Parcel hubs that sort by hand need small battery robots that each carry one parcel across a raised deck and drop it into the right chute. We need a tilt-tray parcel sorting robot for this. It will share the deck with many others, so it must turn without leaving its own floor mat. We expect to build 1,200 a year.

The deck is laid with 550 × 550 mm mats. Each has magnets that can be read from 30 mm and a 13.56 MHz tag that can be read from 20 mm. Chutes open flush with the deck, 50 mm from the robot's flank. The existing dock has a head of 50 × 20 mm with two sprung pads 24 mm apart, 42 mm above the floor. It gives up to 35 A at 29 V, and robots arrive up to 5 mm off line. The hall is indoors and dusty, with loose staples and the odd drip. A fence keeps people off the deck. Parcels are laid within 100 mm of the tray's middle.

The maker is a materials-handling firm with its own machining, sheet-metal, welding and assembly shops, and suppliers for castings, mouldings, extrusions, rubber, electronics and drives.

| Need | Target or limit |
|---|---|
| Payload | 5 kg; box up to 340 × 250 mm |
| Height, tray down | 300 mm at most |
| Turning circle | within 550 mm |
| Mass | 15 kg at most |
| Speed | 2 m/s |
| Acceleration, braking | 2 m/s² on a dry deck (friction 0.6) |
| Steps between mats | 3 mm |
| Tipping | 50° or more, lip 50 mm outside the flank, within 1 s |
| Power cut | stops from 2 m/s within 1.5 m; holds on 5° with 5 kg; tray stays put |
| Supply | 24 V, 60 W mean, 4 h a charge |
| Recharge | 80% in 20 min |

## Design

**What the deck and the chute ask**

Two numbers in the brief pull against each other. The robot must turn inside a 550 mm mat, yet lay its parcel 50 mm beyond its own flank. The tray therefore has to stay within the turning circle while driving and travel outward when it tips.

I allow 13 kg for the robot, so it weighs 18 kg loaded. Accelerating that at 2 m/s² takes 36 N at the floor. Holding it on 5° takes 18 × 9.81 × sin 5° = 15 N.

The body is 470 × 390 mm with R125 corners. The tray is 440 × 330 mm inside its walls, and its corners set the turning circle at about 530 mm.

**Getting the lip past the flank**

A hinge at the tray's lip is the simple answer. The lip is 168 mm from the middle and the flank 195 mm, so the parcel would slide onto the robot's own shoulder. A pivot under the tray's middle fails sooner: at 60° the lip would sink 168 × sin 60° = 145 mm, and the tray stands only 20 mm above the shell.

I use a four-bar linkage instead. Two 100 mm cranks turn on a shaft 110 mm toward the lip side and 100 mm above the floor. Two 90 mm guide links pivot 32 mm higher. Over the first 60° of crank the tray's pivot rises 87 mm while the tray turns only 18°. After that it swings out quickly. At 97° of crank the tray stands at 60° with its lip 83 mm outside the flank. At 106° it stands at 75°, and both cranks meet a steel bar.

The price is two open slots of 30 × 251 mm in the shell's top. No guard can cover them, so the robot depends on the fence. Clear gutters under the slots keep drips and staples off the controller.

**Torque to tip**

The parcel and about 1.5 kg of tray and linkage rise at most 0.12 m per radian of crank: 6.5 × 9.81 × 0.12 = 7.7 N·m. A 0.32 N·m servo through a 50:1 planetary reducer gives 0.32 × 50 × 0.9 = 14.4 N·m. The driver trips at 28 N·m, under the reducer's 30 N·m peak. A tall 5 kg box that sticks at 60° sinks 0.28 to 0.36 m per radian of crank and, with the tray, pulls outward with 16 to 20 N·m. A 0.35 N·m brake would hold only 17.5 N·m at the cranks, and in a power cut the box might carry the tray on to its stop. So the spring-applied brake has 0.5 N·m and holds 0.5 × 50 = 25 N·m.

With the tray down, it lies on four rubber posts and the motor carries nothing.

The cranks are 5 mm S355. If one takes the whole 28 N·m, its eye sees 280 N, and bending beside the hub is about 28 MPa. Both are welded to one 22 mm hexagon shaft, so they cannot get out of step. The pivots are stainless pins in flanged polymer bushes, which need no grease in the dust.

**Keeping both drive wheels on uneven mats**

Two driven wheels on the middle line let the robot turn on the spot; four casters steady it. Six wheels on a rigid frame would leave a drive wheel hanging at a 3 mm step.

Sprung drives would follow the floor, but their force doesn't grow with the parcel. Springs set for the loaded share, about 97 N, would leave an empty robot's casters only 30 N between the four of them.

So each side has a rocker, with a drive wheel at one end and a caster at the other. It pivots 52 mm from the wheel and 118 mm from the caster. For a weight in the middle, the wheels carry 118/222 = 53%. With every piece in its place I estimate 55%, or about 70 N empty and close to 100 N loaded. The rocker's range lets a wheel drop 4.8 mm below the line of its casters. A pin in a polyurethane ring ends that travel.

Both rockers turn on one 10 mm axle. Each has a 156 mm tube that reaches to the middle, so its two bushes stand far apart and keep the wheel upright.

**Wheels, motors and brakes**

The wheels are 84 mm across. A 100 W servo at 3,000 rpm through 5:1 gives 600 rpm, or 2.6 m/s. Rated torque is 0.32 × 5 × 0.95 = 1.5 N·m a wheel, which is 71 N of thrust for the pair against the 36 N needed. Each reducer's bearings are rated at 700 N and see about 50 N.

Shorted windings only drag and hold nothing at rest, so each wheel motor also has a flat 0.2 N·m brake. The pair holds 2 × 0.2 × 5 / 0.042 = 48 N. A longer brake would take the tag reader's place: the encoders already end 16 mm from the middle.

The tyre is polyurethane moulded round an aluminium hub. A ridge keeps it on and twelve flutes carry the torque.

**A chassis that leaves the tag reader alone**

One closed base plate would put a ring of metal round the reader's coil. I split it into two tee-shaped plates that end 24 mm from the reader. The reader stands on the plastic skirt, 14.5 mm above the floor, within the tag's 20 mm. Two sensor boards look at the mats' magnets through windows in the plates, about 26 mm above the floor, where 30 is allowed. The deck lies 50 mm above the plates on blocks and hexagon spacers.

All three plates are laser-cut 3 mm 5052, so the many holes for boards, nuts and clips come in one cut. Swing arms, blocks, tilt walls and cheeks are 6061 plate, lasered and then milled where they bear, locate or take screws.

**Skins**

Shell, skirt and tray are injection moulded. Formed sheet would give the outlines but not the bosses, ribs and screw pads, and 1,200 a year for several years justifies the moulds. Walls are 2.5 mm, and 3 mm in the tray. The skirt's wheel openings lean 3°, so the mould halves shut on each other there.

**Supply, charging and stopping**

A 24 V, 10 Ah lithium iron phosphate pack stands through the deck under a strap. Two silver-plated contacts sit in a funnel whose mouth is 64 × 32 mm, which catches the dock's head 7 mm off line sideways and 6 mm in height.

Either of two stop channels cuts the drives alone. A stop drops both; the springs then close all three brakes, and relays short the windings.

Leads end in keyed plugs at the boards. Only the wheel motors' leads cross a moving joint, near its pivot, where the arm turns 2.5° each way.

**Assembly and service**

Each rocker is built complete, and both slide onto the axle. This drive frame is screwed to the base plate. The deck, with its boards and the finished tilt unit, is lowered onto it. Battery plate, battery, skirt and shell follow. The tray and its carrier come last, on four screws reached through plugged holes in the tray's floor. The same four screws take the tray off for service.

**Check against the brief**

- Payload and box: met. Lifting 5 kg and the tray takes 7.7 of the drive's 14.4 N·m, and the floor is about 387 × 306 mm inside the sloping walls.
- Height: met, 268 mm of 300.
- Turning circle: met at about 530 mm, which leaves only 10 mm all round for steering error. Whether the steering keeps to that is to be tested.
- Mass: 13 kg, or about 13.6 kg with the larger pack that the running time needs, against 15. This rests on my allowance, so the pieces must be weighed before it counts as met.
- Speed: met, 2.6 m/s against 2.
- Acceleration and braking: met by estimate. Grip gives about 3 m/s² with the parcel in the middle and 2.5 with it 100 mm toward the charging end. With it 100 mm the other way, the casters at the charging end go light near 2.8, so the controller must limit braking to 2.3 m/s². In a power cut or a stop it can't, and those casters may lift; how far the robot then pitches with a tall parcel has to be worked out before release.
- Steps: met, 4.8 mm against 3. With one drive wheel on a joint, a caster at the charging end goes light and the two drive wheels share their load unevenly, so the lighter wheel's grip is still to be calculated.
- Tipping: met at 60° and 83 mm. A move of 0.6 s peaks at 323°/s against the drive's 360. How soft bags slide, and how well the drive checks a tall box that sticks, are to be tested.
- Power cut: the hold on the slope is met, 48 N against 15 N. The tray stays put by estimate: the tilt brake holds 25 N·m against up to 20 from a tall box stuck near 60°. Just short of the stop the same box sinks up to 0.41 m per radian of crank and, with 3 N·m from the tray, pulls with 5 × 9.81 × 0.41 + 3 = 23 N·m; that is close, so the hold isn't shown there. It is to be tested with the tallest parcel, whose height the buyer must give; if the brake slips, the stop bar must end the travel nearer 60°. The stop works out at 2²/(2 × 2.6) plus 0.1 m for the brakes to close, under 0.9 m; to be tested.
- Running time: missed, except by a new pack run from full to empty, 240 Wh / 60 W = 4.0 h. An aged pack will fall short at that load. Nor is the 60 W itself shown: electronics and brakes take up to 24 × 1.5 = 36 W, and the drives' mean over a working round must be added. Before release the pack must grow to 12.5 Ah, which at 80% of its capacity still gives 12.5 × 24 × 0.8 = 240 Wh, but only when run to empty, so the charge left at its cut-off must be checked; it adds about 0.6 kg and needs more room under the strap. Casters, boards and the tilt motor shut the pack in on its sides, so it must grow upward, to about 85 × 1.25 = 106 mm. Its leads then can't bend below the looms under the shell, and a new way for both has to be worked out.
- Recharge: 8 Ah at 35 A takes 14 min, and the larger pack's 10 Ah 17 min, so met; the contacts' heating is to be tested.

The model still has the 10 Ah pack, not the larger one called for above. Other weak spots remain. The stop circuit is not certified to a safety level; the buyer must name the level, and the circuit be assessed for it. Nothing inside the body is specified as sealed against dust, so the boards need a coating, and the motors' brakes and encoders need seals. A robot without power must be lifted or dragged, because its brakes are shut; the wheel brakes need a hand release. The flat wheel brake has 13 mm of room at most, so its 12 mm length must be confirmed with the motor's supplier. So must the tilt brake's 40 mm, though 25 mm lie free behind that motor.

design.py (build123d, millimetres) builds the pieces and their assembly, and ends with product, the parts list, where each made piece names the folder of its shop programs. Its other words: bodies: what moves as one, the first standing still; joins: how the copies of a body hold; joints: a tree, each at 0 in the pose drawn; holds_by: the pair that keeps a setting, or hand, or load; flexible: thin and springy; stops: copies that meet at the end of a range; loops: pins that close a linkage; couples: gears, screws, belts and cables; rolls: how it runs on the floor; cables: drawn only; order: each copy with the way it comes from, and how far; show: about six seconds of the product at work; along: threaded on before the wire is fixed; carries: the load of its use; yearly: how many are made in a year; spec: the ratings, loads, sizes and flows of such a product; drives: what moves each axis; tools: tool points with their payload; unit: two parts of one bought reducer or screw. Part 1 of 4:

FILE: design.py
import functools
import math

from build123d import *


# Tilt-tray parcel sorter. x runs along the body (charging end at -x), y toward the tray's lip.

# ---- Shell and skirt
BODY_L, BODY_W, BODY_R = 470, 390, 125
TOP, SHOULDER, WALL, DRAFT = 163, 24, 2.5, 1
HEM_LOW, HEM_END, HEM_WHEEL = 41, 76, 56  # the shell's lower edge: beside the wheels, at the ends, over the wheels
HEM_FLAT, HEM_ARCH = 116, 116  # half the level stretch at each end, half the arch over a wheel
LABEL_L, LABEL_H, LABEL_Z, LABEL_DEEP = 172, 60, 96, 0.8
TILT_X, CHEEK_GAP = 98, 74  # middle of the linkage, and the distance between its two sides
SLOT_W, SLOT_Y0, SLOT_Y1 = 30, -90, 161  # open ways for the linkage, which no guard can cover: the robot works behind a fence
POST_X, POST_Y, POST_D, POST_H = 176, 85, 20, 20
POST_BORE, POST_PLATE = 11.5, 2  # a screw down each post's bore clamps its steel foot
SHELL_SCREW = (TILT_X, -102)
BOSS_D, BOSS_H, SLEEVE_D = 12, 2, 8  # a brass sleeve in each boss takes the screw's pull
RIB_W, RIB_H, RIBS_ACROSS, RIBS_ALONG = 1.4, 7, (-130, -50, 28), (-125, 0, 125)
FLOOR_Z, SKIRT_TOP, SKIRT_INSET, SKIRT_EDGE = 15, 82, 4.8, 4
WELL_L, WELL_Y = 90, 161  # the wheel openings
SKIRT_WELL_L, WELL_DRAFT = 92, 3  # their length in the skirt at the axle's height, and the lean of their edges
SUMP_W, SUMP_DROP, SUMP_SLOPE = 76, 3.5, 6  # the skirt's floor dips under the swinging drives
SKIRT_SCREWS = [(sx * x, sy * y) for sx in (1, -1) for x, y in ((105, 138), (211, 56)) for sy in (-1, 1)]
TAPPING_BOSS, TAPPING_HOLE, TAPPING_DEEP = 6, 2.3, 8  # bosses for the 2.9 mm screws of gutters and tag reader
GUTTER_Y, GUTTER_L, GUTTER_W, GUTTER_DEEP, GUTTER_WALL = -63, 100, 40, (5, 11), 1.8  # a clear gutter under each slot keeps drips and staples off the controller
GUTTER_EAR, GUTTER_SCREW, GUTTER_DRAIN, DRAIN_D = 9, 25, (10, -44), 5  # its drain lies over bare deck
ARCH_HALF, ARCH_H, ARCH_Y, ARCH_W, ARCH_WALL = 48, 18, 159.5, 28.5, 2  # an arch shuts each tyre off from the boards on the deck
ARCH_EAR, ARCH_SCREW = (12, 10), (30, -5.5)

# ---- End panels and charging funnel
PANEL_L, PANEL_H, PANEL_Z, PANEL_T = 128, 47, 107, 2.5
BUTTON_Y, BUTTON_THREAD, BUTTON_HOLE, BUTTON_DEEP = 41, 22, 22.4, 32
BAR_W, BAR_GAP, BAR_REACH, BAR_TOP, BAR_LOW = 5, 6, 18, 16, -14  # the light bars, a 7 and its mirror
LENS_L, LENS_H, LENS_T, LENS_DEEP = 42, 38, 1.5, 7
LAMP_SCREWS = [(-15, -8), (15, -8)]
FUNNEL_Z, FUNNEL_L, FUNNEL_H, FUNNEL_R, FUNNEL_SCREWS = 42, 68, 36, 8, (75, 37)
FUNNEL_FLANGE, FUNNEL_FILLET = (83, 45), 1
FUNNEL_DEEP, FUNNEL_WALL, FUNNEL_TAPER, FUNNEL_BOSS = 18, 2, 14, 9
CONTACT_Y, CONTACT_D, CONTACT_HEAD, CONTACT_STUD, CONTACT_THREAD = 12, 16, 3, 17, 6
CONTACT_SEAT, CONTACT_SEAT_L, LUG_T = 7, 6, 1.2

# ---- Tray
TRAY_L, TRAY_W, TRAY_R, TRAY_WALL, TRAY_DRAFT = 440, 330, 48, 3, 1.5  # length and width inside the walls
TRAY_Z = TOP + POST_H
CREASE_Z, FLARE = 215, 28
RIM_END, RIM_BACK, RIM_EAR = 244, 252, 268
EAR_Y, EAR_FOOT_Y, EAR_X, EAR_FOOT_X, STEP_Y = -102, -65, 127, 90, 116
LIP_Y, LIP_RUN, LIP_RISE = TRAY_W / 2 + TRAY_WALL, 22, 5
BEAD_OUT, BEAD_H = 2.5, 4
RUNNERS, RUNNER_PITCH, RUNNER_W, RUNNER_H = 5, 80, 2.6, 2.5
TRAY_SCREWS = [(x, y) for x in (-120, -40, 120) for y in (-35, 85)]
PAD_D, PAD_H, GATE_PAD, GATE_D = 9, 5, (-12, 10), 4  # the gate's stub hangs free over the carrier's middle window
INSERT_D, INSERT_L, TRAY_ACCESS = 5, 5, 9  # a brass insert in each pad, and the holes over the carrier's screws
BLANK_HEAD = (12, 0.8)  # a flush plug seals each of these holes
CARRIER_AT, CARRIER_L, CARRIER_W, CARRIER_T = (10, 25), 290, 150, 5
CARRIER_WINDOWS = [((-85, 25), 64, 90), ((-12, 25), 52, 60), ((TILT_X, 25), 40, 70)]

# ---- Wheels
WHEEL_D, WHEEL_W, WHEEL_Y, AXLE_Z = 84, 26, 190, 42  # WHEEL_Y: the outer face
RIM_D, RECESS_D, RECESS_FLOOR_D, RECESS_DEEP = 66, 57, 53, 15
HUB_SLOT_R, HUB_SLOT_W, HUB_SLOT_ARC, HUB_SLOTS, WHEEL_TURN = 19, 8, 24, (60, 180, 300), 20
CAP_D, CAP_T = 24, 2.5
RIDGE_D, RIDGE_W, FLUTES, FLUTE_D = 69, 18, 12, 10  # the ridge keeps the tyre on the hub, and flutes across it carry the torque

# ---- Chassis, all of it
PLATE_T, PLATE_GAP = 3, 50
BASE_Z = FLOOR_Z + WALL
BASE_TOP = BASE_Z + PLATE_T
DECK_Z = BASE_TOP + PLATE_GAP
DECK_TOP = DECK_Z + PLATE_T
# Base plate and battery plate are two tees that leave the corners to the casters and the middle to the drives, so that no ring of metal lies round the tag reader.
TEE_BAR, TEE_STEM, BASE_HALF, BATTERY_HALF = (44, 127), (220, 70), 178, 150  # where the bar starts and ends; the stem's end and half width; half of each plate's bar
CASTER_NOTCH = (158, 94)  # the deck's two corners that give way to the arms' casters
FUNNEL_NOTCH, LEAD_NOTCH = (188, 45), (190, 20)  # how far in each reaches, and half its width
DECK_L, DECK_W, DECK_R = 446, 366, 113
EDGE_GUARD = (26, 6, 1.2)  # length, depth and wall of the strip on the notch's edge
BOARD_ACCESS = 8  # holes that let the floor boards' screws through the deck
BASE_SPACERS, BATTERY_SPACERS = [(105, 60), (196, -60), (196, 60)], [(x, s * y) for x, y in ((-91, 125), (-151, 45), (-196, 60)) for s in (-1, 1)]
BATTERY, BATTERY_AT, BATTERY_PLAY = (95, 170, 85), (-92, 0), 1.5
BATTERY_PAD, BATTERY_PAD_PITCH, PAD_CORNER = (85, 38, 2), 100, 4
CUSHION, CUSHION_SQUEEZE = (80, 22, 6), 2
STRAP_W, STRAP_FOOT, STRAP_SCREW, SHEET_T, BEND_R = 24, 70, 62, 2, 2
GROMMET, MOTOR_GROMMET = (24, 19), (38, 33)  # hole and bore; each bore is wider than the diagonal of its leads' plugs
ANTENNA_AT, HOME_Y, HOME_Z, HOME_GAP = (135, -168), 55, 91, 2.2
HOME_BRACKET, HOME_REACH, HOME_SCREWS = (20, 28, 26), 18, (13, 16)  # foot, width and height; how far the sensor stands out of it; the screws' place and pitch
READER, READER_SCREW, READER_EAR, READER_GAP = (40, 28, 12), 28, 7.5, 0.5  # its ears stand so far over its face, and that so far over the skirt's floor
RESISTOR, RESISTOR_AT, RESISTOR_SCREW = (54, 20, 10), (96, -130), 22
CLEAR = {3: 3.4, 4: 4.5, 5: 5.5, 6: 6.6, 10: 10.5}  # clearance holes
TAP_DRILL = {4: 3.3, 5: 4.2, 6: 5}
BLOCK_THREAD, ARM_THREAD, AXLE_THREAD, CHEEK_THREAD, WALL_THREAD = (15, 18), (12.5, 15), (11, 13.5), (10, 12.5), (10.5, 12)  # tapped and drilled depths
CLINCH_HOLE, STANDOFF_HOLE, STANDOFF_L = 5.4, 4.2, 8
DOWEL_D, DOWEL_SEAT, DOWEL_L, DOWEL_OUT, LEAD_IN = 4, 3.98, 10, 3, 0.5
DOWEL_SLIP, DOWEL_CUT, DOWEL_FLOAT = 4.1, 4.2, 1.6  # its mating hole when drilled or cut; how much longer a slot is

# ---- Drives, with lengths outward from the reducer's mounting face
MOTOR_SIDE, MOTOR_L, BRAKE_L, ENCODER_L, MOTOR_PCD = 40, 59, 40, 17, 46  # 40 mm servo flange: pilot 30, bolt circle 46, shaft 8
WHEEL_BRAKE_L = 12  # the wheel motors' brakes are flat, and leave the tag reader its room between the encoders
REDUCER_D, REDUCER_FLANGE, REDUCER_SCREWS, PILOT_D = 42, (60, 40, 7), (50, 28), 26
WHEEL_REDUCER_L, TILT_REDUCER_L, WHEEL_RATIO, TILT_RATIO = 44, 58, 5, 50
OUTPUT_D, OUTPUT_SHOULDER, OUTPUT_THREAD = 12, (15, 4), 12  # the reducers' shaft, its shoulder, and the depth of the M4 in its end
INPUT_RING, INPUT_Z, INPUT_SLIT, INPUT_SCREW = (25, 8), 8, 1, (-8, 3)  # the slit hub that clamps a motor's shaft: across and wide, its middle from the motor's face, and its M3 screw's place
INPUT_ACCESS, ACCESS_HEAD = 7, (8, 0.8)  # the hole in the reducer through which that screw is tightened, and the head of its plug
TILT_MOTOR_TURN = 90  # its leads leave upward
KEY_W, KEY_L, KEY_AT, KEYWAY_TO = 4, 18, 15, 7.8  # DIN 6885 key 4 x 4 x 18
BEARING_ID, BEARING_OD, BEARING_W, BEARING_LAND = 17, 30, 7, 20  # 6903; BEARING_LAND bears on the inner ring only
JOURNAL_D, TIGHT_SEAT = BEARING_ID + 0.006, BEARING_OD - 0.02  # k5 and N7
DRIVE_Y, HUB_BOSS_D = 148, 22
HUB_FACE = WHEEL_Y - DRIVE_Y
HUB_FOOT, HUB_BACK, HUB_WEB = OUTPUT_SHOULDER[1], HUB_FACE - WHEEL_W, HUB_FACE - RECESS_DEEP
OUTPUT_END = HUB_WEB - 0.5

# ---- Swing arms: on each side a rocker with the drive wheel at one end and a caster at the other
# Each rocks by itself on one axle, so the wheels follow the floor 5 mm up and down and carry 55% of the weight, parcel included: 73 N empty, 99 N loaded.
# With a grip of 0.6 that gives 3 m/s2 either way. Empty, or with the parcel in the middle, no caster lifts under 99 N of thrust; the drives' rated thrust is 71 N.
SWING_X, SWING_Z = 52, 36
ARM_T, ARM_HEAD, ARM_HALF = 10, 34, 18.5  # thickness, and half the length and height of the end that takes the reducer
ARM_BELLY, ARM_SEAT, ARM_TIP_H, ARM_RAMP, SEAT_DOWEL = 60, (161, 185), 18, 11, 8  # where its underside starts to rise; the seat of the caster's plate, and the height under it
SWING_AXLE_D, SPIGOT_D, SPIGOT_L, SPIGOT_PLAY, AXLE_WASHER, THRUST_WASHER = 10, 8, 9.5, 0.03, (4.3, 12, 1), (10.5, 20, 2)
SWING_TUBE, TUBE_SEAT, TUBE_PRESS = (11, 18), 16, 0.04  # each arm's tube reaches to the middle, so that its two bushes stand far apart
SWING_BUSH, SWING_FLANGE, SWING_PLAY = (12, 9), (18, 1), 0.15  # outside and length in the tube; the play at each flange
TUBE_CLOSES = 0.03  # the bush's seat inside the tube's pressed end is bored this much over size, and the arm's grip closes it again
BLOCK_X, BLOCK_T, BLOCK_FEET, BLOCK_HEADS, BLOCK_DOWEL = (45, 122), 10, (64, 114), (56, 114), 80
SWING_STOP, STOP_RING = (98, 46), (13, 19)  # a pin in each arm moves in a soft ring in its block, which it meets when the robot is lifted
RING_SEAT, RING_BORE = 18.2, 12  # the seat holds the ring by squeezing it; the ring's bore once it is in

# ---- Tilt linkage: a crank and a guide link on each side carry the tray up and out over the lip side
CRANK_AXIS, LINK_RISE = (110, 100), 32  # y and z of the crank shaft; the guide links' pivot stands above it
CRANK_L, CRANK_DOWN, LINK_L, LINK_DOWN = 100, 180, 90, 178  # lengths, and directions with the tray down
CRANK_RANGE, CRANK_TIP = 106, 97  # the tray then stands at 75 and at 60 degrees
LINK_T, CRANK_HUB_R, CRANK_EYE_R, LINK_EYE_R = 5, 17, 10, 9.5
CHEEK_T, CHEEK_Y, CHEEK_SCREWS_Y, CHEEK_DOWEL_Y = 8, (-10, 70), (-3, 60), 28
BUSH_ID, BUSH_OD, BUSH_FLANGE, BUSH_PLAY = 8, 10, (15, 1), 0.5  # the play on each side of an eye
PIN_D, PIN_SEAT, PIN_PRESS, PIN_SEAT_L, PIN_GROOVE, PIN_END = 7.96, 7, 0.04, 7.5, (7, 0.95), 9.5  # groove for DIN 6799 7
TILT_WALL_T, TILT_WALL_W, TILT_WALL_SCREW, TILT_WALL_DOWEL = 10, 78, 33, 16
HEX_AF, CRANK_SEAT, CRANK_PLAY = 22, 24, 0.2  # each crank sits on the hexagon where its corners are turned off, and is welded there
SLEEVE_OD, SLEEVE_FROM, SLEEVE_BORE_TO, SLIT_TO = 20, 5, 28, 26  # the shaft's slit end, which takes the reducer's shaft and key
COLLAR_D, COLLAR_W, COLLAR_SLIT, COLLAR_SCREW = 40, 15, 1.5, (15, 6)  # the clamp round that end; its screw's place
STOP_D, STOP_ALONG, STOP_EDGE, STOP_THREAD = 10, 34.5, 0.3, (9, 12)  # the bar that both cranks meet at the end of their range, so far along their flanks

# ---- Casters
CASTER_X, CASTER_Y, CASTER_WHEEL, CASTER_TRAIL, CASTER_ROOM = 170, 112, (50, 18), 15, 84
CASTER_HEAD, CASTER_CROWN, CASTER_STEM = 32, 40, (10, 25)
CASTER_PLATE_T, CASTER_PLATE_END = 5, 11  # the plate that holds a caster to its arm, and how far it reaches past the stem; a spacer as thick lies over each other caster

# ---- Harness clips: posts on the deck (x, y, and the direction of the leads), and pads that are stuck on
POST_WINDOW, POST_STALK, PAD_WINDOW, CLIP_WALL, CLIP_DEEP, CLIP_HOLE = (18, 30), 33, (14, 15), 1.5, 4, 4.8
CLIP_POSTS = {"charge": (-161, -64, 110), "supply": (-12, 0, 90), "north": (45, -20, 0), "south": (48, -100, 40), "link": (0, -154, 0), "home": (178, 0, 90)}
LOOM_Z, LOOM_PITCH = 147, 3.5
WEST_LOOM = [(-165, 28), (-122.5, 28), (-122.5, -169.5)]
EAST_LOOM = [(193, -66), (193, -100), (157, -136), (80, -136), (-64, -136), (-64, -100), (-64, -15), (-111.5, -15), (-111.5, -169.5)]
LOOM_CLIPS = [(*WEST_LOOM[0], 0), (*EAST_LOOM[0], 90), (*EAST_LOOM[3], 0), (*EAST_LOOM[5], 90)]

# ---- Circuit boards: size, screw holes, and each socket's kind, place and turn
BOARD_T, BOARD_CORNER = 1.6, 3
BOARDS = {
    "power": ((112, 84), [(-40, -37), (-52, 38), (50, -37), (52, 38)]),
    "driver": ((78, 66), [(sx * 35, sy * 29) for sx in (-1, 1) for sy in (-1, 1)]),
    "controller": ((96, 66), [(sx * 44, sy * 29) for sx in (-1, 1) for sy in (-1, 1)]),
    "floor": ((24, 126), [(0, -59), (0, 59)]),
    "lamp": ((LENS_L, LENS_H), LAMP_SCREWS),
}
# Sockets of one kind on a board have one pin-out, but for the two XT90, and the battery's lead doesn't reach the charge socket.
SOCKETS = {
    "power": {"battery": ("XT90", 2, 33, 0), "charge": ("XT90", -47, 18, 90), "tilt": ("XT30", 51.5, 14, 90), "near": ("XT30", 51.5, 1, 90), "far": ("XT30", 51.5, -12, 90),
              "resistor": ("Microfit4", 50, -25, 90), "shell": ("Microfit24", -15, -35.5, 0), "link": ("XH14", 26, -37, 0)},
    "driver": {"supply": ("XT30", -34, 18, 90), "motor": ("Sabre", -3, 25, 0), "bus": ("XH5", -22, -28, 0), "encoder": ("XH8", 18, -28, 0)},
    "controller": {"tilt": ("XH5", -31.5, 28, 0), "reader": ("XH4", -15, 28, 0), "pack": ("XH2", -2, 28, 0), "floor a": ("XH6", 26, 28, 0),
                   "near": ("XH5", -31.5, -28, 0), "far": ("XH5", -15, -28, 0), "link": ("XH14", 14, -28, 0), "floor b": ("XH6", 43, -10, 90), "home": ("XH3", 43, 10, 90)},
    "floor": {"bus": ("XH6", 7, -38, 90)},
    "lamp": {"feed": ("XH4", 0, 0, 90)},
}
XH_WAYS, MICROFIT_WAYS = (2, 3, 4, 5, 6, 8, 14), (4, 24)
PLUG_SIZES = {"XT90": (21.6, 10.6, 28), "XT30": (10.2, 5.2, 19), "Sabre": (28.6, 13.4, 24), **{f"Microfit{n}": (1.5 * n + 3.7, 8.6, 17) for n in MICROFIT_WAYS},
              **{f"XH{n}": (2.5 * n + 2.4, 5.8, 10) for n in XH_WAYS}}  # socket with its plug in it
POWER_AT, CONTROLLER_AT, DRIVERS_AT, FLOOR_BOARD_X = (-102, -134), (121, -52), {"near": (-2, -47), "far": (-2, -116), "tilt": (-2, 46)}, 175
LEAD_HOLES = {"XT90": (4.7, 10.9, 2, [0]), "XT30": (1.8, 5, 2, [0]), "Sabre": (1.8, 7.49, 3, [-2.8, 0.38])}  # the heavy sockets' pins: hole, pitch, ways, rows
FLOOR_WINDOW, RADIO_AT, FUSE_AT, FUSE_PEG = (12, 106), (-32, 0), (25, 33), 2.4
MOTOR_GROMMET_AT, READER_LEAD_X, MOTOR_CLIP_X, MOTOR_LEAD_Z, BRAKE_LEAD_Z = (57, -47), 12, 64.5, 59, 64
BRANCH_FUSE_X, BRANCH_FUSE_PINS = 39.5, (1.78, 9.92, 3.4)  # a mini blade fuse beside each driver's socket; its holder's holes and their pitches

# ---- Places that follow from the sizes
LEAN = math.tan(math.radians(DRAFT))
SIDES = (-1, 1)
POSTS = [(sx * POST_X, sy * POST_Y) for sx in SIDES for sy in SIDES]
PILLARS = [*POSTS, SHELL_SCREW]
PILLAR_L = TOP - WALL - BOSS_H - DECK_TOP
CASTERS = [(sx * CASTER_X, sy * CASTER_Y) for sx in SIDES for sy in SIDES]
CHEEKS_X = [TILT_X + s * CHEEK_GAP / 2 for s in SIDES]
EYE_GAP = BUSH_PLAY + BUSH_FLANGE[1]
CASTER_Z = DECK_Z - CASTER_PLATE_T  # the casters' heads
SPACERS = BASE_SPACERS + BATTERY_SPACERS
ARM_OUT = DRIVE_Y + ARM_T
BLOCK_Y = ARM_OUT + SWING_FLANGE[1] + SWING_PLAY  # a swing block's inner face
TUBE_L = ARM_OUT - THRUST_WASHER[2] / 2 - SWING_PLAY - SWING_FLANGE[1]
BLOCK_FOOT_SCREWS, BLOCK_HEAD_SCREWS, BLOCK_DOWELS = ([(x, s * (BLOCK_Y + BLOCK_T / 2)) for s in SIDES for x in row] for row in (BLOCK_FEET, BLOCK_HEADS, [BLOCK_DOWEL]))
SWING_RANGE = math.degrees((RING_BORE - PIN_D) / 2 / math.dist(SWING_STOP, (SWING_X, SWING_Z)))
GUTTER_Z = TOP - WALL - TAPPING_DEEP
GUTTER_SCREWS = [(x + s * GUTTER_SCREW, GUTTER_Y) for x in CHEEKS_X for s in SIDES]
ARCH_SCREWS = [(k * ARCH_SCREW[0], s * (ARCH_Y + ARCH_SCREW[1])) for s in SIDES for k in SIDES]
SUMP_TOP = FLOOR_Z - SUMP_DROP + WALL
READER_Z, READER_SCREWS = SUMP_TOP + READER_GAP, [(s * READER_SCREW, 0) for s in SIDES]
CRANK_OUT = CHEEK_GAP / 2 - CHEEK_T / 2 - EYE_GAP  # from the middle of the linkage to a crank's outer face
WALL_IN = CHEEK_GAP / 2 + CHEEK_T / 2 + 2 * EYE_GAP + LINK_T  # and to a wall's inner face
WALL_OUT = WALL_IN + TILT_WALL_T
LINK_AXIS = (CRANK_AXIS[0], CRANK_AXIS[1] + LINK_RISE)
CRANK_PIN = (CRANK_AXIS[0] + CRANK_L * math.cos(math.radians(CRANK_DOWN)), CRANK_AXIS[1] + CRANK_L * math.sin(math.radians(CRANK_DOWN)))
LINK_PIN = (LINK_AXIS[0] + LINK_L * math.cos(math.radians(LINK_DOWN)), LINK_AXIS[1] + LINK_L * math.sin(math.radians(LINK_DOWN)))
FLANK_LEAN = math.degrees(math.asin((CRANK_HUB_R - CRANK_EYE_R) / CRANK_L))
STOP_AT = Vector(STOP_ALONG, -CRANK_HUB_R - STOP_D / 2).rotate(Axis.Z, CRANK_DOWN - CRANK_RANGE + FLANK_LEAN)  # from the crank shaft
DOWEL_DEEP = DOWEL_L - DOWEL_OUT + 1
WALL_FOOT = DECK_TOP - CRANK_AXIS[1]
WALL_SCREWS = [(TILT_X + s * (WALL_IN + TILT_WALL_T / 2), CRANK_AXIS[0] + k * TILT_WALL_SCREW) for s in SIDES for k in SIDES]
WALL_DOWELS = [(TILT_X + s * (WALL_IN + TILT_WALL_T / 2), CRANK_AXIS[0] + k * TILT_WALL_DOWEL) for s in SIDES for k in SIDES]
CARRIER_TOP = TRAY_Z - PAD_H
CHEEK_TOP = CARRIER_TOP - CARRIER_T
CHEEK_SCREWS = [(x, y) for x in CHEEKS_X for y in CHEEK_SCREWS_Y]
CHEEK_DOWELS = [(x, CHEEK_DOWEL_Y) for x in CHEEKS_X]
HOME_TIP = TILT_X + CRANK_OUT + HOME_GAP  # the sensor looks at a crank's side, which passes across its face
HOME_FEET = [(HOME_TIP + HOME_REACH + HOME_SCREWS[0], HOME_Y + s * HOME_SCREWS[1] / 2) for s in SIDES]
RESISTOR_FEET = [(RESISTOR_AT[0] + s * RESISTOR_SCREW, RESISTOR_AT[1]) for s in SIDES]
BATTERY_Z = BASE_TOP + BATTERY_PAD[2]
STRAP_H = BATTERY_Z + BATTERY[2] + CUSHION[2] - CUSHION_SQUEEZE + SHEET_T - DECK_TOP
STRAP_HALF = BATTERY[0] / 2 + 0.5 + SHEET_T
STRAP_SCREWS = [(BATTERY_AT[0] + s * STRAP_SCREW, BATTERY_AT[1]) for s in SIDES]
DECK_BOARDS = [("power", POWER_AT), ("controller", CONTROLLER_AT), *[("driver", at) for at in DRIVERS_AT.values()]]
DECK_STANDOFFS = [(x + u, y + v) for board, (x, y) in DECK_BOARDS for u, v in BOARDS[board][1]]
FLOOR_STANDOFFS = [(s * FLOOR_BOARD_X, v) for s in SIDES for _, v in BOARDS["floor"][1]]
DECK_NUTS = [*STRAP_SCREWS, *HOME_FEET, *RESISTOR_FEET, *ARCH_SCREWS]
GROMMETS = [*[(s * (FLOOR_BOARD_X + SOCKETS["floor"]["bus"][1]), s * SOCKETS["floor"]["bus"][2]) for s in SIDES], (READER_LEAD_X, 0)]
ON_FLOOR = (Align.CENTER, Align.CENTER, Align.MIN)
HANGING = (Align.CENTER, Align.CENTER, Align.MAX)


# ================================================================ Ways of drawing
def rounded_outline(points, radii=()):
    """A closed outline; radii gives the corners that are rounded, by their number."""
    with BuildSketch() as outline:
        Polygon(*points, align=None)
        for k, radius in dict(radii).items():
            fillet(outline.vertices().sort_by_distance((*points[k], 0))[0], radius)
    return outline.sketch if outline.sketch.face().normal_at().Z > 0 else Sketch([-outline.sketch.face()])


def through(plane, sketch, reach=400):
    """The sketch on that plane, drawn out to both sides."""
    return Solid.extrude((plane.offset(-reach) * sketch).face(), plane.z_dir * 2 * reach)


def turned(points, radii=()):
    """A body of revolution about z, from its half section (radius, z)."""
    with BuildPart() as body:
        revolve(Plane.XZ * rounded_outline(points, radii), Axis.Z)
    return body.part


def run_round(profile, half_x, half_y):
    """A wall's profile (radius, height), run round four corners whose centres lie half_x and half_y out, and filled."""
    box = profile.bounding_box()
    with BuildPart() as body:
        for k, (x, y) in enumerate(((half_x, half_y), (-half_x, half_y), (-half_x, -half_y), (half_x, -half_y))):
            section = (Pos(x, y) * Rot(0, 0, 90 * k) * (Plane.XZ * profile)).face()
            revolve(section, Axis((x, y, 0), (0, 0, 1)), 90)
            extrude(section, amount=2 * (half_x if k % 2 else half_y), dir=Vector(0, -1, 0).rotate(Axis.Z, 90 * k))
        with Locations((0, 0, box.center().Y)):
            Box(2 * half_x, 2 * half_y, box.size.Y)
    return body.part


def tapped_hole(d, thread, drilled):
    """The room of a blind tapped hole that goes down from z = 0."""
    core = TAP_DRILL[d] / 2
    return turned([(0, 0), (d / 2, 0), (d / 2, -thread), (core, -thread), (core, -drilled), (0, -drilled)])


def reamed_hole(d, depth):
    """The room of a reamed hole with its lead-in, down from z = 0."""
    return turned([(0, 0), (d / 2 + 0.3, 0), (d / 2, -0.3), (d / 2, -depth), (0, -depth)])


def bored_through(d, length, lead_in=0.3):
    """The room of a fitted hole with a lead-in at each end, up from z = 0."""
    r = d / 2
    return turned([(0, 0), (r + lead_in, 0), (r, lead_in), (r, length - lead_in), (r + lead_in, length), (0, length)])


def tapping_boss():
    """Stands on z = 0."""
    r, hole = TAPPING_BOSS / 2, TAPPING_HOLE / 2
    return turned([(hole - 0.05, 0), (r, 0), (r - 0.15, TAPPING_DEEP), (hole + 0.05, TAPPING_DEEP)])


def facing(origin, way, across=None):
    """A place whose z points that way."""
    return Location(Plane(origin, x_dir=across, z_dir=way))


# ================================================================ Shell
def shell_face(half, z):
    """How far out the shell's wall stands at height z."""
    return half - (z - HEM_LOW) * LEAN


@functools.cache
def shell_body(inset=0.0):
    """The shell's outer body; with the wall as inset, the room in it."""
    low, top = HEM_LOW - 12, TOP - inset
    profile = rounded_outline([(0, low), (shell_face(BODY_R - inset, low), low), (shell_face(BODY_R - inset, top), top), (0, top)], {2: SHOULDER - inset})
    return run_round(profile, BODY_L / 2 - BODY_R, BODY_W / 2 - BODY_R)


@functools.cache
def under_hem():
    """All that lies under the shell's wavy lower edge."""
    foot = BODY_W / 2 + 5
    low = HEM_LOW - 5 * (HEM_END - HEM_LOW) / (BODY_W / 2 - HEM_FLAT)
    ends = rounded_outline([(-300, 0), (300, 0), (300, low), (foot, low), (HEM_FLAT, HEM_END), (-HEM_FLAT, HEM_END), (-foot, low), (-300, low)], {4: 90, 5: 90})
    with BuildSketch() as arch:
        with BuildLine():
            crown = ThreePointArc((-HEM_ARCH, HEM_LOW), (0, HEM_WHEEL), (HEM_ARCH, HEM_LOW))
            Polyline(crown @ 1, (HEM_ARCH + 40, HEM_LOW - 10), (-HEM_ARCH - 40, HEM_LOW - 10), crown @ 0)
        make_face()
    with BuildPart() as under:
        add(through(Plane.YZ, ends))
        add(through(Plane.XZ, arch.sketch, 300))
    return under.part


def end_face(end):
    """The shell's wall at the middle of an end panel: x level, y up, z outward."""
    return Plane((end * shell_face(BODY_L / 2, PANEL_Z), 0, PANEL_Z), x_dir=(0, end, 0), z_dir=(end, 0, LEAN))


def label_recess(side, reach=10):
    """The shallow label field on one long side, and what lies outside it."""
    face = Plane((0, side * shell_face(BODY_W / 2, LABEL_Z), LABEL_Z), x_dir=(-side, 0, 0), z_dir=(0, side, LEAN))
    with BuildSketch(face.offset(-LABEL_DEEP)) as field:
        RectangleRounded(LABEL_L, LABEL_H, 4)
    return Solid.extrude(field.sketch.face(), (0, side * reach, 0))


def end_openings(end, reach=10):
    """The lamp window and both button holes in one end of the shell."""
    with BuildSketch(end_face(end).offset(-WALL - 1)) as holes:
        RectangleRounded(LENS_L + 2, LENS_H + 2, 3)
        with GridLocations(2 * BUTTON_Y, 0, 2, 1):
            Circle(BUTTON_HOLE / 2)
    return [Solid.extrude(hole, (end * reach, 0, 0)) for hole in holes.sketch.faces()]


@functools.cache
def shell_ribs():
    """The ribs and the bosses for pillars and gutters that hang from the shell's ceiling."""
    ceiling = TOP - WALL
    section = rounded_outline([(-RIB_W / 2, ceiling), (-RIB_W / 2 + 0.1, ceiling - RIB_H), (RIB_W / 2 - 0.1, ceiling - RIB_H), (RIB_W / 2, ceiling)])

    def rib(x, y, length, turn):
        side = rounded_outline([(-length / 2, ceiling), (-length / 2 + RIB_H, ceiling - RIB_H), (length / 2 - RIB_H, ceiling - RIB_H), (length / 2, ceiling)])
        return Pos(x, y) * Rot(0, 0, turn) * (through(Plane.YZ, section) & through(Plane.XZ, side))

    with BuildPart() as ribs:
        add([rib(x, 0, 324, 90) for x in RIBS_ACROSS])
        add([rib(-72, y, 236, 0) for y in RIBS_ALONG])
        add(rib(TILT_X, (SLOT_Y0 + SLOT_Y1) / 2, SLOT_Y1 - SLOT_Y0, 90))
        with Locations(*[(x, y, ceiling) for x, y in PILLARS]):
            Cone(BOSS_D / 2 - 0.1, BOSS_D / 2, BOSS_H, align=HANGING)
            Cylinder(SLEEVE_D / 2, BOSS_H, align=HANGING, mode=Mode.SUBTRACT)
        add([facing((x, y, ceiling), (0, 0, -1)) * tapping_boss() for x, y in GUTTER_SCREWS])
    return ribs.part


@functools.cache
def make_shell():
    with BuildPart() as shell:
        add(shell_body())
        add(shell_body(WALL), mode=Mode.SUBTRACT)
        add(under_hem(), mode=Mode.SUBTRACT)
        add([cut for s in SIDES for cut in (label_recess(s), *end_openings(s))], mode=Mode.SUBTRACT)
        with BuildSketch(Plane.XY.offset(TOP + 1)):
            with Locations(*[(x, (SLOT_Y0 + SLOT_Y1) / 2) for x in CHEEKS_X]):
                RectangleRounded(SLOT_W, SLOT_Y1 - SLOT_Y0, 3)
            with Locations(*PILLARS):
                Circle(SLEEVE_D / 2)
        extrude(amount=-WALL - 2, mode=Mode.SUBTRACT)
        add(shell_ribs())
    return shell.part


def gutter_body(inset=0.0):
    """The gutter as a full block under z = 0, deeper toward -y; with the wall as inset, the room in it."""
    shallow, deep = GUTTER_DEEP
    with BuildPart() as body:
        with BuildSketch():
            RectangleRounded(GUTTER_W - 2 * inset, GUTTER_L - 2 * inset, 6 - inset)
        extrude(amount=-deep - 1, taper=2 * DRAFT)
        split(bisect_by=Plane((0, 0, inset - (shallow + deep) / 2), z_dir=(0, shallow - deep, GUTTER_L)))
        fillet(body.faces().sort_by(lambda face: face.normal_at().Z)[0].edges(), 3 - inset)
    return body.part


@functools.cache
def make_gutter():
    with BuildPart() as gutter:
        add(gutter_body())
        with BuildSketch():
            SlotCenterToCenter(2 * GUTTER_SCREW, GUTTER_EAR)
        extrude(amount=-GUTTER_WALL)
        add(gutter_body(GUTTER_WALL), mode=Mode.SUBTRACT)
        with GridLocations(2 * GUTTER_SCREW, 0, 2, 1):
            Hole(CLEAR[3] / 2)
        with Locations(GUTTER_DRAIN):
            Hole(DRAIN_D / 2)
    return gutter.part


# ================================================================ Skirt
def skirt_face(half, z):
    """How far out the skirt's wall stands at height z."""
    return half - SKIRT_INSET + (z - FLOOR_Z) * LEAN


@functools.cache
def skirt_body(inset=0.0):
    """The skirt's outer body; with the wall as inset, the room in it."""
    low, top = FLOOR_Z + inset, SKIRT_TOP + inset
    profile = rounded_outline([(0, low), (skirt_face(BODY_R - inset, low), low), (skirt_face(BODY_R - inset, top), top), (0, top)], {1: SKIRT_EDGE - inset})
    half = SUMP_W / 2 - inset * math.tan(math.atan2(SUMP_DROP, SUMP_SLOPE) / 2)
    sump = rounded_outline([(-half, low - SUMP_DROP), (half, low - SUMP_DROP), (half + SUMP_SLOPE, low), (-half - SUMP_SLOPE, low)])
    with BuildPart() as body:
        add(run_round(profile, BODY_L / 2 - BODY_R, BODY_W / 2 - BODY_R))
        add(through(Plane.XZ, sump, WELL_Y + 5))
    return body.part


def funnel_face():
    """The skirt's wall at the middle of the charging funnel: x level, y up, z outward."""
    return Plane((-skirt_face(BODY_L / 2, FUNNEL_Z), 0, FUNNEL_Z), x_dir=(0, -1, 0), z_dir=(-1, 0, -LEAN))


def funnel_openings(reach=10):
    with BuildSketch(funnel_face().offset(-WALL - 0.2)) as holes:
        RectangleRounded(FUNNEL_L + 0.6, FUNNEL_H + 0.6, FUNNEL_R + 0.3)
        with GridLocations(*FUNNEL_SCREWS, 2, 2):
            Circle(1.6)
    return [Solid.extrude(hole, (-reach, 0, 0)) for hole in holes.sketch.faces()]


def wheel_openings(reach=40):
    """Both wheel openings. Their sides and back lean in toward the top, so that the mould's halves shut on each other at that angle."""
    lean = math.tan(math.radians(WELL_DRAFT))
    foot, top = (SKIRT_WELL_L / 2 - (z - AXLE_Z) * lean for z in (0, SKIRT_TOP))
    arch = rounded_outline([(-foot, 0), (foot, 0), (top, SKIRT_TOP), (-top, SKIRT_TOP)])
    with BuildPart() as opening:
        add(Pos(0, WELL_Y) * through(Plane.XZ, arch, reach))
        split(bisect_by=Plane((0, WELL_Y, FLOOR_Z), z_dir=(0, 1, -lean)))
    return [Rot(0, 0, 90 - 90 * s) * opening.part for s in SIDES]


@functools.cache
def make_skirt():
    with BuildPart() as skirt:
        add(skirt_body())
        add(skirt_body(WALL), mode=Mode.SUBTRACT)
        add([*wheel_openings(), *funnel_openings()], mode=Mode.SUBTRACT)
        with BuildSketch(Plane.XY.offset(FLOOR_Z)):
            with Locations(*CASTERS):
                Circle(CASTER_ROOM / 2)
            with Locations(*BLOCK_FOOT_SCREWS):  # room for the chassis' screw heads
                Circle(5.5)
            with Locations(*SPACERS):
                Circle(4.5)
            with Locations(*SKIRT_SCREWS):
                Circle(CLEAR[4] / 2)
        extrude(amount=WALL, mode=Mode.SUBTRACT)
        add([Pos(x, y, SUMP_TOP) * tapping_boss() for x, y in READER_SCREWS])
    return skirt.part


def arch_body(inset=0.0, width=ARCH_W):
    """The wheel arch as a full block on z = 0, from its inner wall at y = 0 outward; with the wall as inset, the room in it."""
    radius = (ARCH_HALF ** 2 + ARCH_H ** 2) / (2 * ARCH_H)
    with BuildPart() as body:
        with BuildSketch(Plane.XZ):
            with Locations((0, ARCH_H - radius)):
                Circle(radius - inset)
        extrude(amount=-width)
        split(bisect_by=Plane((0, inset, 0), z_dir=(0, 1, -LEAN)))
        fillet(body.faces().sort_by(Axis.Y)[0].edges(), 3 - inset)
        split(bisect_by=Plane.XY)
    return body.part


@functools.cache
def make_wheel_arch():
    length, width = ARCH_EAR
    with BuildPart() as arch:
        add(arch_body())
        with BuildSketch():
            with GridLocations(2 * ARCH_SCREW[0], 0, 2, 1):
                RectangleRounded(length, 2 * width, 3)
        extrude(amount=SHEET_T)
        add(arch_body(ARCH_WALL), mode=Mode.SUBTRACT)
        with Locations((0, ARCH_SCREW[1], SHEET_T)), GridLocations(2 * ARCH_SCREW[0], 0, 2, 1):
            Hole(CLEAR[4] / 2)
    return arch.part


# ================================================================ End panel, lens, funnel
def light_bars(play=0.0):
    inner, outer, under = BAR_GAP / 2 - play, BAR_GAP / 2 + BAR_W + play, BAR_TOP - BAR_W - play
    top, low, reach = BAR_TOP + play, BAR_LOW - play, BAR_REACH + play
    with BuildSketch() as bars:
        add(rounded_outline([(inner, low), (outer, low), (outer, under), (reach, under), (reach, top), (inner, top)], {0: 1, 1: 1, 2: 2, 3: 1, 4: 1, 5: 6}))
        mirror(about=Plane.YZ)
    return bars.sketch


@functools.cache
def make_end_panel():
    with BuildPart() as panel:
        with BuildSketch():
            SlotOverall(PANEL_L, PANEL_H)
        extrude(amount=PANEL_T)
        fillet(panel.edges().group_by(Axis.Z)[-1], 2)
        with BuildSketch():
            add(light_bars(0.15))
            with GridLocations(2 * BUTTON_Y, 0, 2, 1):
                Circle(BUTTON_HOLE / 2)
        extrude(amount=PANEL_T, mode=Mode.SUBTRACT)
        with Locations(*LAMP_SCREWS):
            Cone(2.4, 2.5, LENS_DEEP, align=HANGING)
            Cone(0.92, 0.85, LENS_DEEP, align=HANGING, mode=Mode.SUBTRACT)
    return panel.part


def lens_block(inset=0.0):
    """The lens as a full block; with the wall as inset, the room in it."""
    r, low, top = 4 - inset, -LENS_DEEP - inset, -inset
    return run_round(rounded_outline([(0, low), (r + (-LENS_DEEP - low) * LEAN, low), (r - (top + LENS_DEEP) * LEAN, top), (0, top)], {2: 2.2 - inset}), LENS_L / 2 - 4, LENS_H / 2 - 4)


@functools.cache
def make_lens():
    """A shallow cup over the lamp board, with two bars that fill the panel's slots."""
    with BuildPart() as lens:
        add(lens_block())
        add(lens_block(LENS_T), mode=Mode.SUBTRACT)
        extrude(light_bars(), amount=PANEL_T - 0.3, dir=(0, 0, 1))
        with Locations(*LAMP_SCREWS):
            Cylinder(2.65, LENS_T, align=HANGING, mode=Mode.SUBTRACT)
    return lens.part


FUNNEL_SLOPE, FUNNEL_CORNERS = math.tan(math.radians(FUNNEL_TAPER)), (FUNNEL_L / 2 - FUNNEL_R, FUNNEL_H / 2 - FUNNEL_R)


def funnel_hollows():
    """The mouth, and the cored holes of the four screw bosses."""
    mouth = FUNNEL_R - FUNNEL_WALL
    hole = Pos(0, 0, -WALL) * turned([(0, 0), (1.2, 0), (1.1, -FUNNEL_BOSS), (0, -FUNNEL_BOSS)])
    return [run_round(rounded_outline([(0, -FUNNEL_DEEP), (mouth - FUNNEL_DEEP * FUNNEL_SLOPE, -FUNNEL_DEEP), (mouth, 0), (0, 0)], {1: FUNNEL_FILLET}), *FUNNEL_CORNERS),
            *[place * hole for place in GridLocations(*FUNNEL_SCREWS, 2, 2).local_locations]]


@functools.cache
def make_funnel():
    """Guides the dock's head onto the two contacts. Its rim fills the skirt's window; its flange lies behind the wall."""
    r, floor, back = FUNNEL_R, -FUNNEL_DEEP - FUNNEL_WALL, -WALL - FUNNEL_WALL
    with BuildPart() as funnel:
        add(run_round(rounded_outline([(0, floor), (r + floor * FUNNEL_SLOPE, floor), (r + back * FUNNEL_SLOPE, back), (r, back), (r, 0), (0, 0)], {1: FUNNEL_FILLET + FUNNEL_WALL, 2: FUNNEL_FILLET}), *FUNNEL_CORNERS))
        with BuildSketch(Plane.XY.offset(back)):
            RectangleRounded(*FUNNEL_FLANGE, 4)
        extrude(amount=FUNNEL_WALL)
        with Locations((0, 0, -WALL)), GridLocations(*FUNNEL_SCREWS, 2, 2):
            Cone(2.9, 3.05, FUNNEL_BOSS, align=HANGING)
        add(funnel_hollows(), mode=Mode.SUBTRACT)
        with Locations((0, 0, floor)), GridLocations(2 * CONTACT_Y, 0, 2, 1):
            Cone(CONTACT_SEAT / 2 + FUNNEL_WALL - 0.1, CONTACT_SEAT / 2 + FUNNEL_WALL, CONTACT_SEAT_L - FUNNEL_WALL, align=HANGING)
        with Locations((0, 0, -FUNNEL_DEEP)), GridLocations(2 * CONTACT_Y, 0, 2, 1):
            Cylinder(CONTACT_SEAT / 2, CONTACT_SEAT_L, align=HANGING, mode=Mode.SUBTRACT)
    return funnel.part


CONTACT_STEP, CONTACT_RELIEF = 0.2 - CONTACT_SEAT_L, -1.4 - CONTACT_SEAT_L
CONTACT_SECTION = [(CONTACT_THREAD / 2 - 0.6, -CONTACT_STUD), (CONTACT_THREAD / 2, 0.6 - CONTACT_STUD), (CONTACT_THREAD / 2, CONTACT_RELIEF), (CONTACT_THREAD / 2 - 0.7, CONTACT_RELIEF),
                   (CONTACT_THREAD / 2 - 0.7, CONTACT_STEP), (CONTACT_SEAT / 2 - 0.2, CONTACT_STEP), (CONTACT_SEAT / 2 + 0.025, CONTACT_STEP + 0.4),
                   (CONTACT_SEAT / 2 + 0.025, 0), (CONTACT_D / 2, 0), (CONTACT_D / 2, CONTACT_HEAD - LEAD_IN), (CONTACT_D / 2 - LEAD_IN, CONTACT_HEAD)]


def make_contact():
    return turned([(0, -CONTACT_STUD), *CONTACT_SECTION, (0, CONTACT_HEAD)])


# ================================================================ Tray
def tray_block(profile):
    """A profile run round the tray's back and ends; its far corners lie beyond the lip."""
    return Pos(0, 60) * run_round(profile, TRAY_L / 2 - TRAY_R, TRAY_W / 2 + 60 - TRAY_R)


def tray_face(out, z):
    """The corner radius, at height z, of a face that lies so far outside the tray's inner wall."""
    return TRAY_R + out + (z - CREASE_Z) * math.tan(math.radians(TRAY_DRAFT))

@functools.cache
def tray_body(inset=0.0):
    """The tray as a full block with its flared foot and turned-up lip; with the wall as inset, the room in it."""
    slope = math.atan2(FLARE, CREASE_Z - TRAY_Z)
    floor, top, out = TRAY_Z + inset, RIM_EAR + 5 + inset, TRAY_WALL - inset
    crease = CREASE_Z + inset * math.tan((slope + math.radians(TRAY_DRAFT)) / 2)
    foot = tray_face(out, crease) - (crease - floor) * math.tan(slope)
    profile = rounded_outline([(0, floor), (foot, floor), (tray_face(out, crease), crease), (tray_face(out, top), top), (0, top)], {1: 12 - inset, 2: 15 - inset})
    lip = rounded_outline([(-300, floor - LIP_RISE), (LIP_Y - 2 * LIP_RUN, floor - LIP_RISE), (LIP_Y + LIP_RUN, floor + 2 * LIP_RISE), (LIP_Y + LIP_RUN, 300), (-300, 300)])
    with BuildPart() as body:
        add(tray_block(profile))
        add(through(Plane.YZ, lip), mode=Mode.INTERSECT)
    return body.part


@functools.cache
def under_rim(drop=0.0, front=LIP_Y):
    """All that lies under the tray's rim, or under a line so much lower."""
    lip_top = TRAY_Z + LIP_RISE + TRAY_WALL + 1.5
    side = rounded_outline([(-260, RIM_EAR), (EAR_Y, RIM_EAR), (EAR_FOOT_Y, RIM_END), (STEP_Y, RIM_END), (STEP_Y + 5, CREASE_Z - 1), (LIP_Y - 8, lip_top), (front, lip_top), (front, 120), (-260, 120)],
                           {1: 20, 2: 14, 3: 12, 4: 8, 5: 10})
    back = rounded_outline([(-300, RIM_EAR + 1), (-EAR_X, RIM_EAR + 1), (-EAR_FOOT_X, RIM_BACK), (EAR_FOOT_X, RIM_BACK), (EAR_X, RIM_EAR + 1), (300, RIM_EAR + 1), (300, 100), (-300, 100)],
                           {1: 25, 2: 20, 3: 20, 4: 25})
    back = Pos(0, -1) * back
    if drop:
        with BuildSketch() as lower_side:
            offset(side, -drop, mode=Mode.ADD)
        with BuildSketch() as lower_back:
            offset(back, -drop, mode=Mode.ADD)
        side, back = lower_side.sketch, lower_back.sketch
    with BuildPart() as under:
        add(through(Plane.YZ, side, 280))
        add(through(Plane.XZ, back), mode=Mode.INTERSECT)
    return under.part


@functools.cache
def tray_bead():
    """The rolled rim, along the back and both ends and down the steps."""
    low, top = CREASE_Z + 8, RIM_EAR + 5
    outer, inner = (tray_block(rounded_outline([(0, low - k), (tray_face(out, low - k), low - k), (tray_face(out, top + k), top + k), (0, top + k)])) for k, out in enumerate((TRAY_WALL + BEAD_OUT, TRAY_WALL - 1)))
    with BuildPart() as bead:
        add(outer)
        add(inner, mode=Mode.SUBTRACT)
        add(under_rim(), mode=Mode.INTERSECT)
        add(under_rim(BEAD_H), mode=Mode.SUBTRACT)
        fillet([e for e in bead.edges() if e.center().Z > low + 0.1 and outer.shell().distance_to(e @ 0.5) < 0.01], 1.8)
    return bead.part


@functools.cache
def tray_runners():
    """Low ribs across the floor that keep soft bags from clinging."""
    floor, start = TRAY_Z + TRAY_WALL, FLARE + 10 - TRAY_W / 2
    side = rounded_outline([(start, floor - 1), (LIP_Y - LIP_RUN, floor - 1), (LIP_Y, floor + LIP_RISE - 1), (LIP_Y, floor + LIP_RISE + RUNNER_H), (LIP_Y - LIP_RUN, floor + RUNNER_H), (start + 20, floor + RUNNER_H)])
    section = rounded_outline([(-RUNNER_W / 2, floor - 1), (RUNNER_W / 2, floor - 1), (RUNNER_W / 2 - 0.4, floor + 10), (0.4 - RUNNER_W / 2, floor + 10)])
    runner = through(Plane.YZ, side) & through(Plane.XZ, section)
    with BuildPart() as runners:
        with GridLocations(RUNNER_PITCH, 0, RUNNERS, 1):
            add(runner)
    return runners.part


@functools.cache
def make_tray():
    with BuildPart() as tray:
        add(tray_body())
        add(tray_body(TRAY_WALL), mode=Mode.SUBTRACT)
        add(under_rim(), mode=Mode.INTERSECT)
        add(tray_bead())
        add(tray_runners())
        for places, d in ((TRAY_SCREWS, PAD_D), ([GATE_PAD], GATE_D)):
            with Locations(*[(x, y, TRAY_Z) for x, y in places]):
                Cone(d / 2 - 0.1, d / 2, PAD_H, align=HANGING)
        with Locations(*[(x, y, CARRIER_TOP) for x, y in TRAY_SCREWS]):
            Cylinder(INSERT_D / 2, INSERT_L + 1, align=ON_FLOOR, mode=Mode.SUBTRACT)
        with Locations(*[(x, y, TRAY_Z + TRAY_WALL) for x, y in CHEEK_SCREWS]):
            CounterBoreHole(TRAY_ACCESS / 2, BLANK_HEAD[0] / 2 + 0.1, BLANK_HEAD[1], TRAY_WALL)
    return tray.part


def carrier_outline():
    with BuildSketch() as plate:
        with Locations(CARRIER_AT):
            RectangleRounded(CARRIER_L, CARRIER_W, 12)
        for middle, length, width in CARRIER_WINDOWS:
            with Locations(middle):
                RectangleRounded(length, width, 10, mode=Mode.SUBTRACT)
    return plate.sketch


def make_carrier():
    with BuildPart() as carrier:
        extrude(carrier_outline(), amount=CARRIER_T)
        for places, d in ((TRAY_SCREWS + CHEEK_SCREWS, CLEAR[4]), (CHEEK_DOWELS, DOWEL_SLIP)):
            with Locations(*places):
                Cylinder(d / 2, CARRIER_T, align=ON_FLOOR, mode=Mode.SUBTRACT)
    return carrier.part


# ================================================================ Chassis
def tee_outline(end, half, spacers):
    """The lower plate at that end, with its floor board's window and the holes that both plates have."""
    (inner, outer), (tip, stem) = TEE_BAR, TEE_STEM
    side = [(inner, half), (outer, half), (outer, stem), (tip, stem), *([(tip, FUNNEL_NOTCH[1]), FUNNEL_NOTCH] if end < 0 else [])]
    corners = [(end * x, end * s * y) for s in SIDES for x, y in side[::-s]]
    with BuildSketch() as plate:
        add(rounded_outline(corners, dict.fromkeys(range(len(corners)), 5)))
        with Locations((end * FLOOR_BOARD_X, 0)):
            RectangleRounded(*FLOOR_WINDOW, 4, mode=Mode.SUBTRACT)
        for places, d in ((spacers, CLEAR[4]), (SKIRT_SCREWS, CLINCH_HOLE), (FLOOR_STANDOFFS, STANDOFF_HOLE)):
            with Locations(*[(x, y) for x, y in places if x * end > 0]):
                Circle(d / 2, mode=Mode.SUBTRACT)
    return plate.sketch


def base_plate_outline():
    with BuildSketch() as plate:
        add(tee_outline(1, BASE_HALF, BASE_SPACERS))
        for places, d in ((BLOCK_FOOT_SCREWS, CLEAR[5]), (BLOCK_DOWELS, DOWEL_CUT)):
            with Locations(*places):
                Circle(d / 2, mode=Mode.SUBTRACT)
    return plate.sketch


def make_base_plate():
    with BuildPart() as plate:
        extrude(base_plate_outline(), amount=PLATE_T)
    return plate.part


def battery_plate_outline():
    return tee_outline(-1, BATTERY_HALF, BATTERY_SPACERS)


def make_battery_plate():
    with BuildPart() as plate:
        extrude(battery_plate_outline(), amount=PLATE_T)
    return plate.part


def deck_outline():
    """One dowel of the reducer's wall locates the tilt unit and the other clocks it; the second wall finds its place in slots."""
    with BuildSketch() as deck:
        RectangleRounded(DECK_L, DECK_W, DECK_R)
        with Locations((0, -WELL_Y - 20), (0, WELL_Y + 20)):
            RectangleRounded(WELL_L, 40, 4, mode=Mode.SUBTRACT)
        with Locations((-LEAD_NOTCH[0] - 30, 0)):
            RectangleRounded(60, 2 * LEAD_NOTCH[1], 6, mode=Mode.SUBTRACT)
        with Locations(*[(CASTER_NOTCH[0] + 50, s * (CASTER_NOTCH[1] + 50)) for s in SIDES]):
            RectangleRounded(100, 100, 4, mode=Mode.SUBTRACT)
        fillet([v for v in deck.vertices() if v.X > CASTER_NOTCH[0] - 1 and abs(v.Y) > CASTER_NOTCH[1] - 1 and math.dist((v.X, abs(v.Y)), CASTER_NOTCH) > 10], 4)
        with Locations(BATTERY_AT):
            RectangleRounded(BATTERY[0] + 2 * BATTERY_PLAY, BATTERY[1] + 2 * BATTERY_PLAY, 4, mode=Mode.SUBTRACT)
        for places, d in ((BLOCK_HEAD_SCREWS + WALL_SCREWS[:2], CLEAR[5]), (WALL_DOWELS[:1], DOWEL_CUT), (SPACERS, CLEAR[4]), (PILLARS + [ANTENNA_AT], CLEAR[6]),
                          (CASTERS[:2], CLEAR[CASTER_STEM[0]]), (DECK_NUTS, CLINCH_HOLE), (DECK_STANDOFFS, STANDOFF_HOLE), (FLOOR_STANDOFFS, BOARD_ACCESS),
                          (GROMMETS, GROMMET[0]), ([MOTOR_GROMMET_AT], MOTOR_GROMMET[0]), ([post[:2] for post in CLIP_POSTS.values()], CLIP_HOLE)):
            with Locations(*places):
                Circle(d / 2, mode=Mode.SUBTRACT)
        for places, d, turn in ((WALL_DOWELS[1:2], DOWEL_CUT, 90), (WALL_DOWELS[2:], DOWEL_CUT, 0), (WALL_SCREWS[2:], CLEAR[5], 0)):
            with Locations(*places):
                SlotCenterToCenter(DOWEL_FLOAT, d, rotation=turn, mode=Mode.SUBTRACT)
    return deck.sketch


def make_deck():
    with BuildPart() as deck:
        extrude(deck_outline(), amount=PLATE_T)
    return deck.part


def make_battery_strap():
    t, a, f, h = SHEET_T, STRAP_HALF, STRAP_FOOT, STRAP_H
    section = rounded_outline([(-f, 0), (t - a, 0), (t - a, h - t), (a - t, h - t), (a - t, 0), (f, 0), (f, t), (a, t), (a, h), (-a, h), (-a, t), (-f, t)],
                              {**dict.fromkeys((2, 3, 7, 10), BEND_R), **dict.fromkeys((1, 4, 8, 9), BEND_R + t)})
    with BuildPart() as strap:
        add(through(Plane.XZ, section, STRAP_W / 2))
        with GridLocations(2 * STRAP_SCREW, 0, 2, 1):
            Cylinder(CLEAR[4] / 2, t, align=ON_FLOOR, mode=Mode.SUBTRACT)
    return strap.part


def soft_pad(length, width, thickness):
    with BuildPart() as pad:
        with BuildSketch():
            RectangleRounded(length, width, PAD_CORNER)
        extrude(amount=thickness)
    return pad.part


def make_battery_pad():
    return soft_pad(*BATTERY_PAD)


def make_battery_cushion():
    """Drawn at its free thickness; the strap squeezes it by a third."""
    return soft_pad(*CUSHION)


# ================================================================ Wheel drive
ARM_PIVOT, ARM_STOP, ARM_TOP = (SWING_X, SWING_Z - AXLE_Z), (SWING_STOP[0], SWING_STOP[1] - AXLE_Z), CASTER_Z - AXLE_Z
SEAT_X, SEAT_L = sum(ARM_SEAT) / 2, ARM_SEAT[1] - ARM_SEAT[0]
SEAT_DOWELS = [SEAT_X + s * SEAT_DOWEL for s in SIDES]


def swing_arm_outline(stock=0.0):
    start, tip = ARM_SEAT
    return rounded_outline([(-ARM_HEAD, -ARM_HALF), (ARM_BELLY, -ARM_HALF), (tip, ARM_TOP - ARM_TIP_H), (tip, ARM_TOP + stock), (start + stock * ARM_RAMP / (ARM_TOP - ARM_HALF), ARM_TOP + stock),
                            (start - ARM_RAMP, ARM_HALF), (-ARM_HEAD, ARM_HALF)], {0: 5, 1: 30, 2: 4, 5: 10, 6: 5})


def make_swing_arm():
    """Its origin is on the wheel's axis; x points to the caster and y up. It serves on either side, so both its faces have lead-ins."""
    with BuildPart() as arm:
        with BuildSketch():
            add(swing_arm_outline())
            with GridLocations(*REDUCER_SCREWS, 2, 2):
                Circle(2, mode=Mode.SUBTRACT)
        extrude(amount=ARM_T)
        add([bored_through(PILOT_D, ARM_T, LEAD_IN), Pos(*ARM_PIVOT) * bored_through(TUBE_SEAT, ARM_T, LEAD_IN), Pos(*ARM_STOP) * bored_through(PIN_SEAT, ARM_T)], mode=Mode.SUBTRACT)
        add(facing((SEAT_X, ARM_TOP, ARM_T / 2), (0, 1, 0)) * tapped_hole(5, *ARM_THREAD), mode=Mode.SUBTRACT)
        add([facing((x, ARM_TOP, ARM_T / 2), (0, 1, 0)) * reamed_hole(DOWEL_SEAT, DOWEL_DEEP) for x in SEAT_DOWELS], mode=Mode.SUBTRACT)
    return arm.part


PLATE_SCREW, PLATE_DOWELS = (SEAT_X - CASTER_X, ARM_OUT - ARM_T / 2 - CASTER_Y), [(x - CASTER_X, ARM_OUT - ARM_T / 2 - CASTER_Y) for x in SEAT_DOWELS]


def caster_plate_outline():
    length = ARM_OUT - CASTER_Y + CASTER_PLATE_END
    with BuildSketch() as plate:
        with Locations((PLATE_SCREW[0], length / 2 - CASTER_PLATE_END)):
            RectangleRounded(SEAT_L, length, 3)
        Circle(CLEAR[CASTER_STEM[0]] / 2, mode=Mode.SUBTRACT)
    return plate.sketch


def make_caster_plate():
    """Its origin is on the caster's stem; y points to the arm. Turned over, it serves on the other side."""
    with BuildPart() as plate:
        extrude(caster_plate_outline(), amount=CASTER_PLATE_T)
        for places, d in (([PLATE_SCREW], CLEAR[5]), (PLATE_DOWELS, DOWEL_SLIP)):
            with Locations(*places):
                Cylinder(d / 2, CASTER_PLATE_T, align=ON_FLOOR, mode=Mode.SUBTRACT)
    return plate.part


TUBE_SPIGOT = [((TUBE_SEAT + TUBE_PRESS) / 2 - 0.3, 0), ((TUBE_SEAT + TUBE_PRESS) / 2, 0.8), ((TUBE_SEAT + TUBE_PRESS) / 2, ARM_T), (SWING_TUBE[1] / 2, ARM_T)]
TUBE_BORE = [(SWING_BUSH[0] / 2 + 0.3, 0), (SWING_BUSH[0] / 2, 0.3), (SWING_BUSH[0] / 2, SWING_BUSH[1] + 1), (SWING_TUBE[0] / 2, SWING_BUSH[1] + 1)]
TUBE_SPIGOT_BORE = [*[(r + TUBE_CLOSES / 2, z) for r, z in TUBE_BORE[:-1]], TUBE_BORE[-1]]
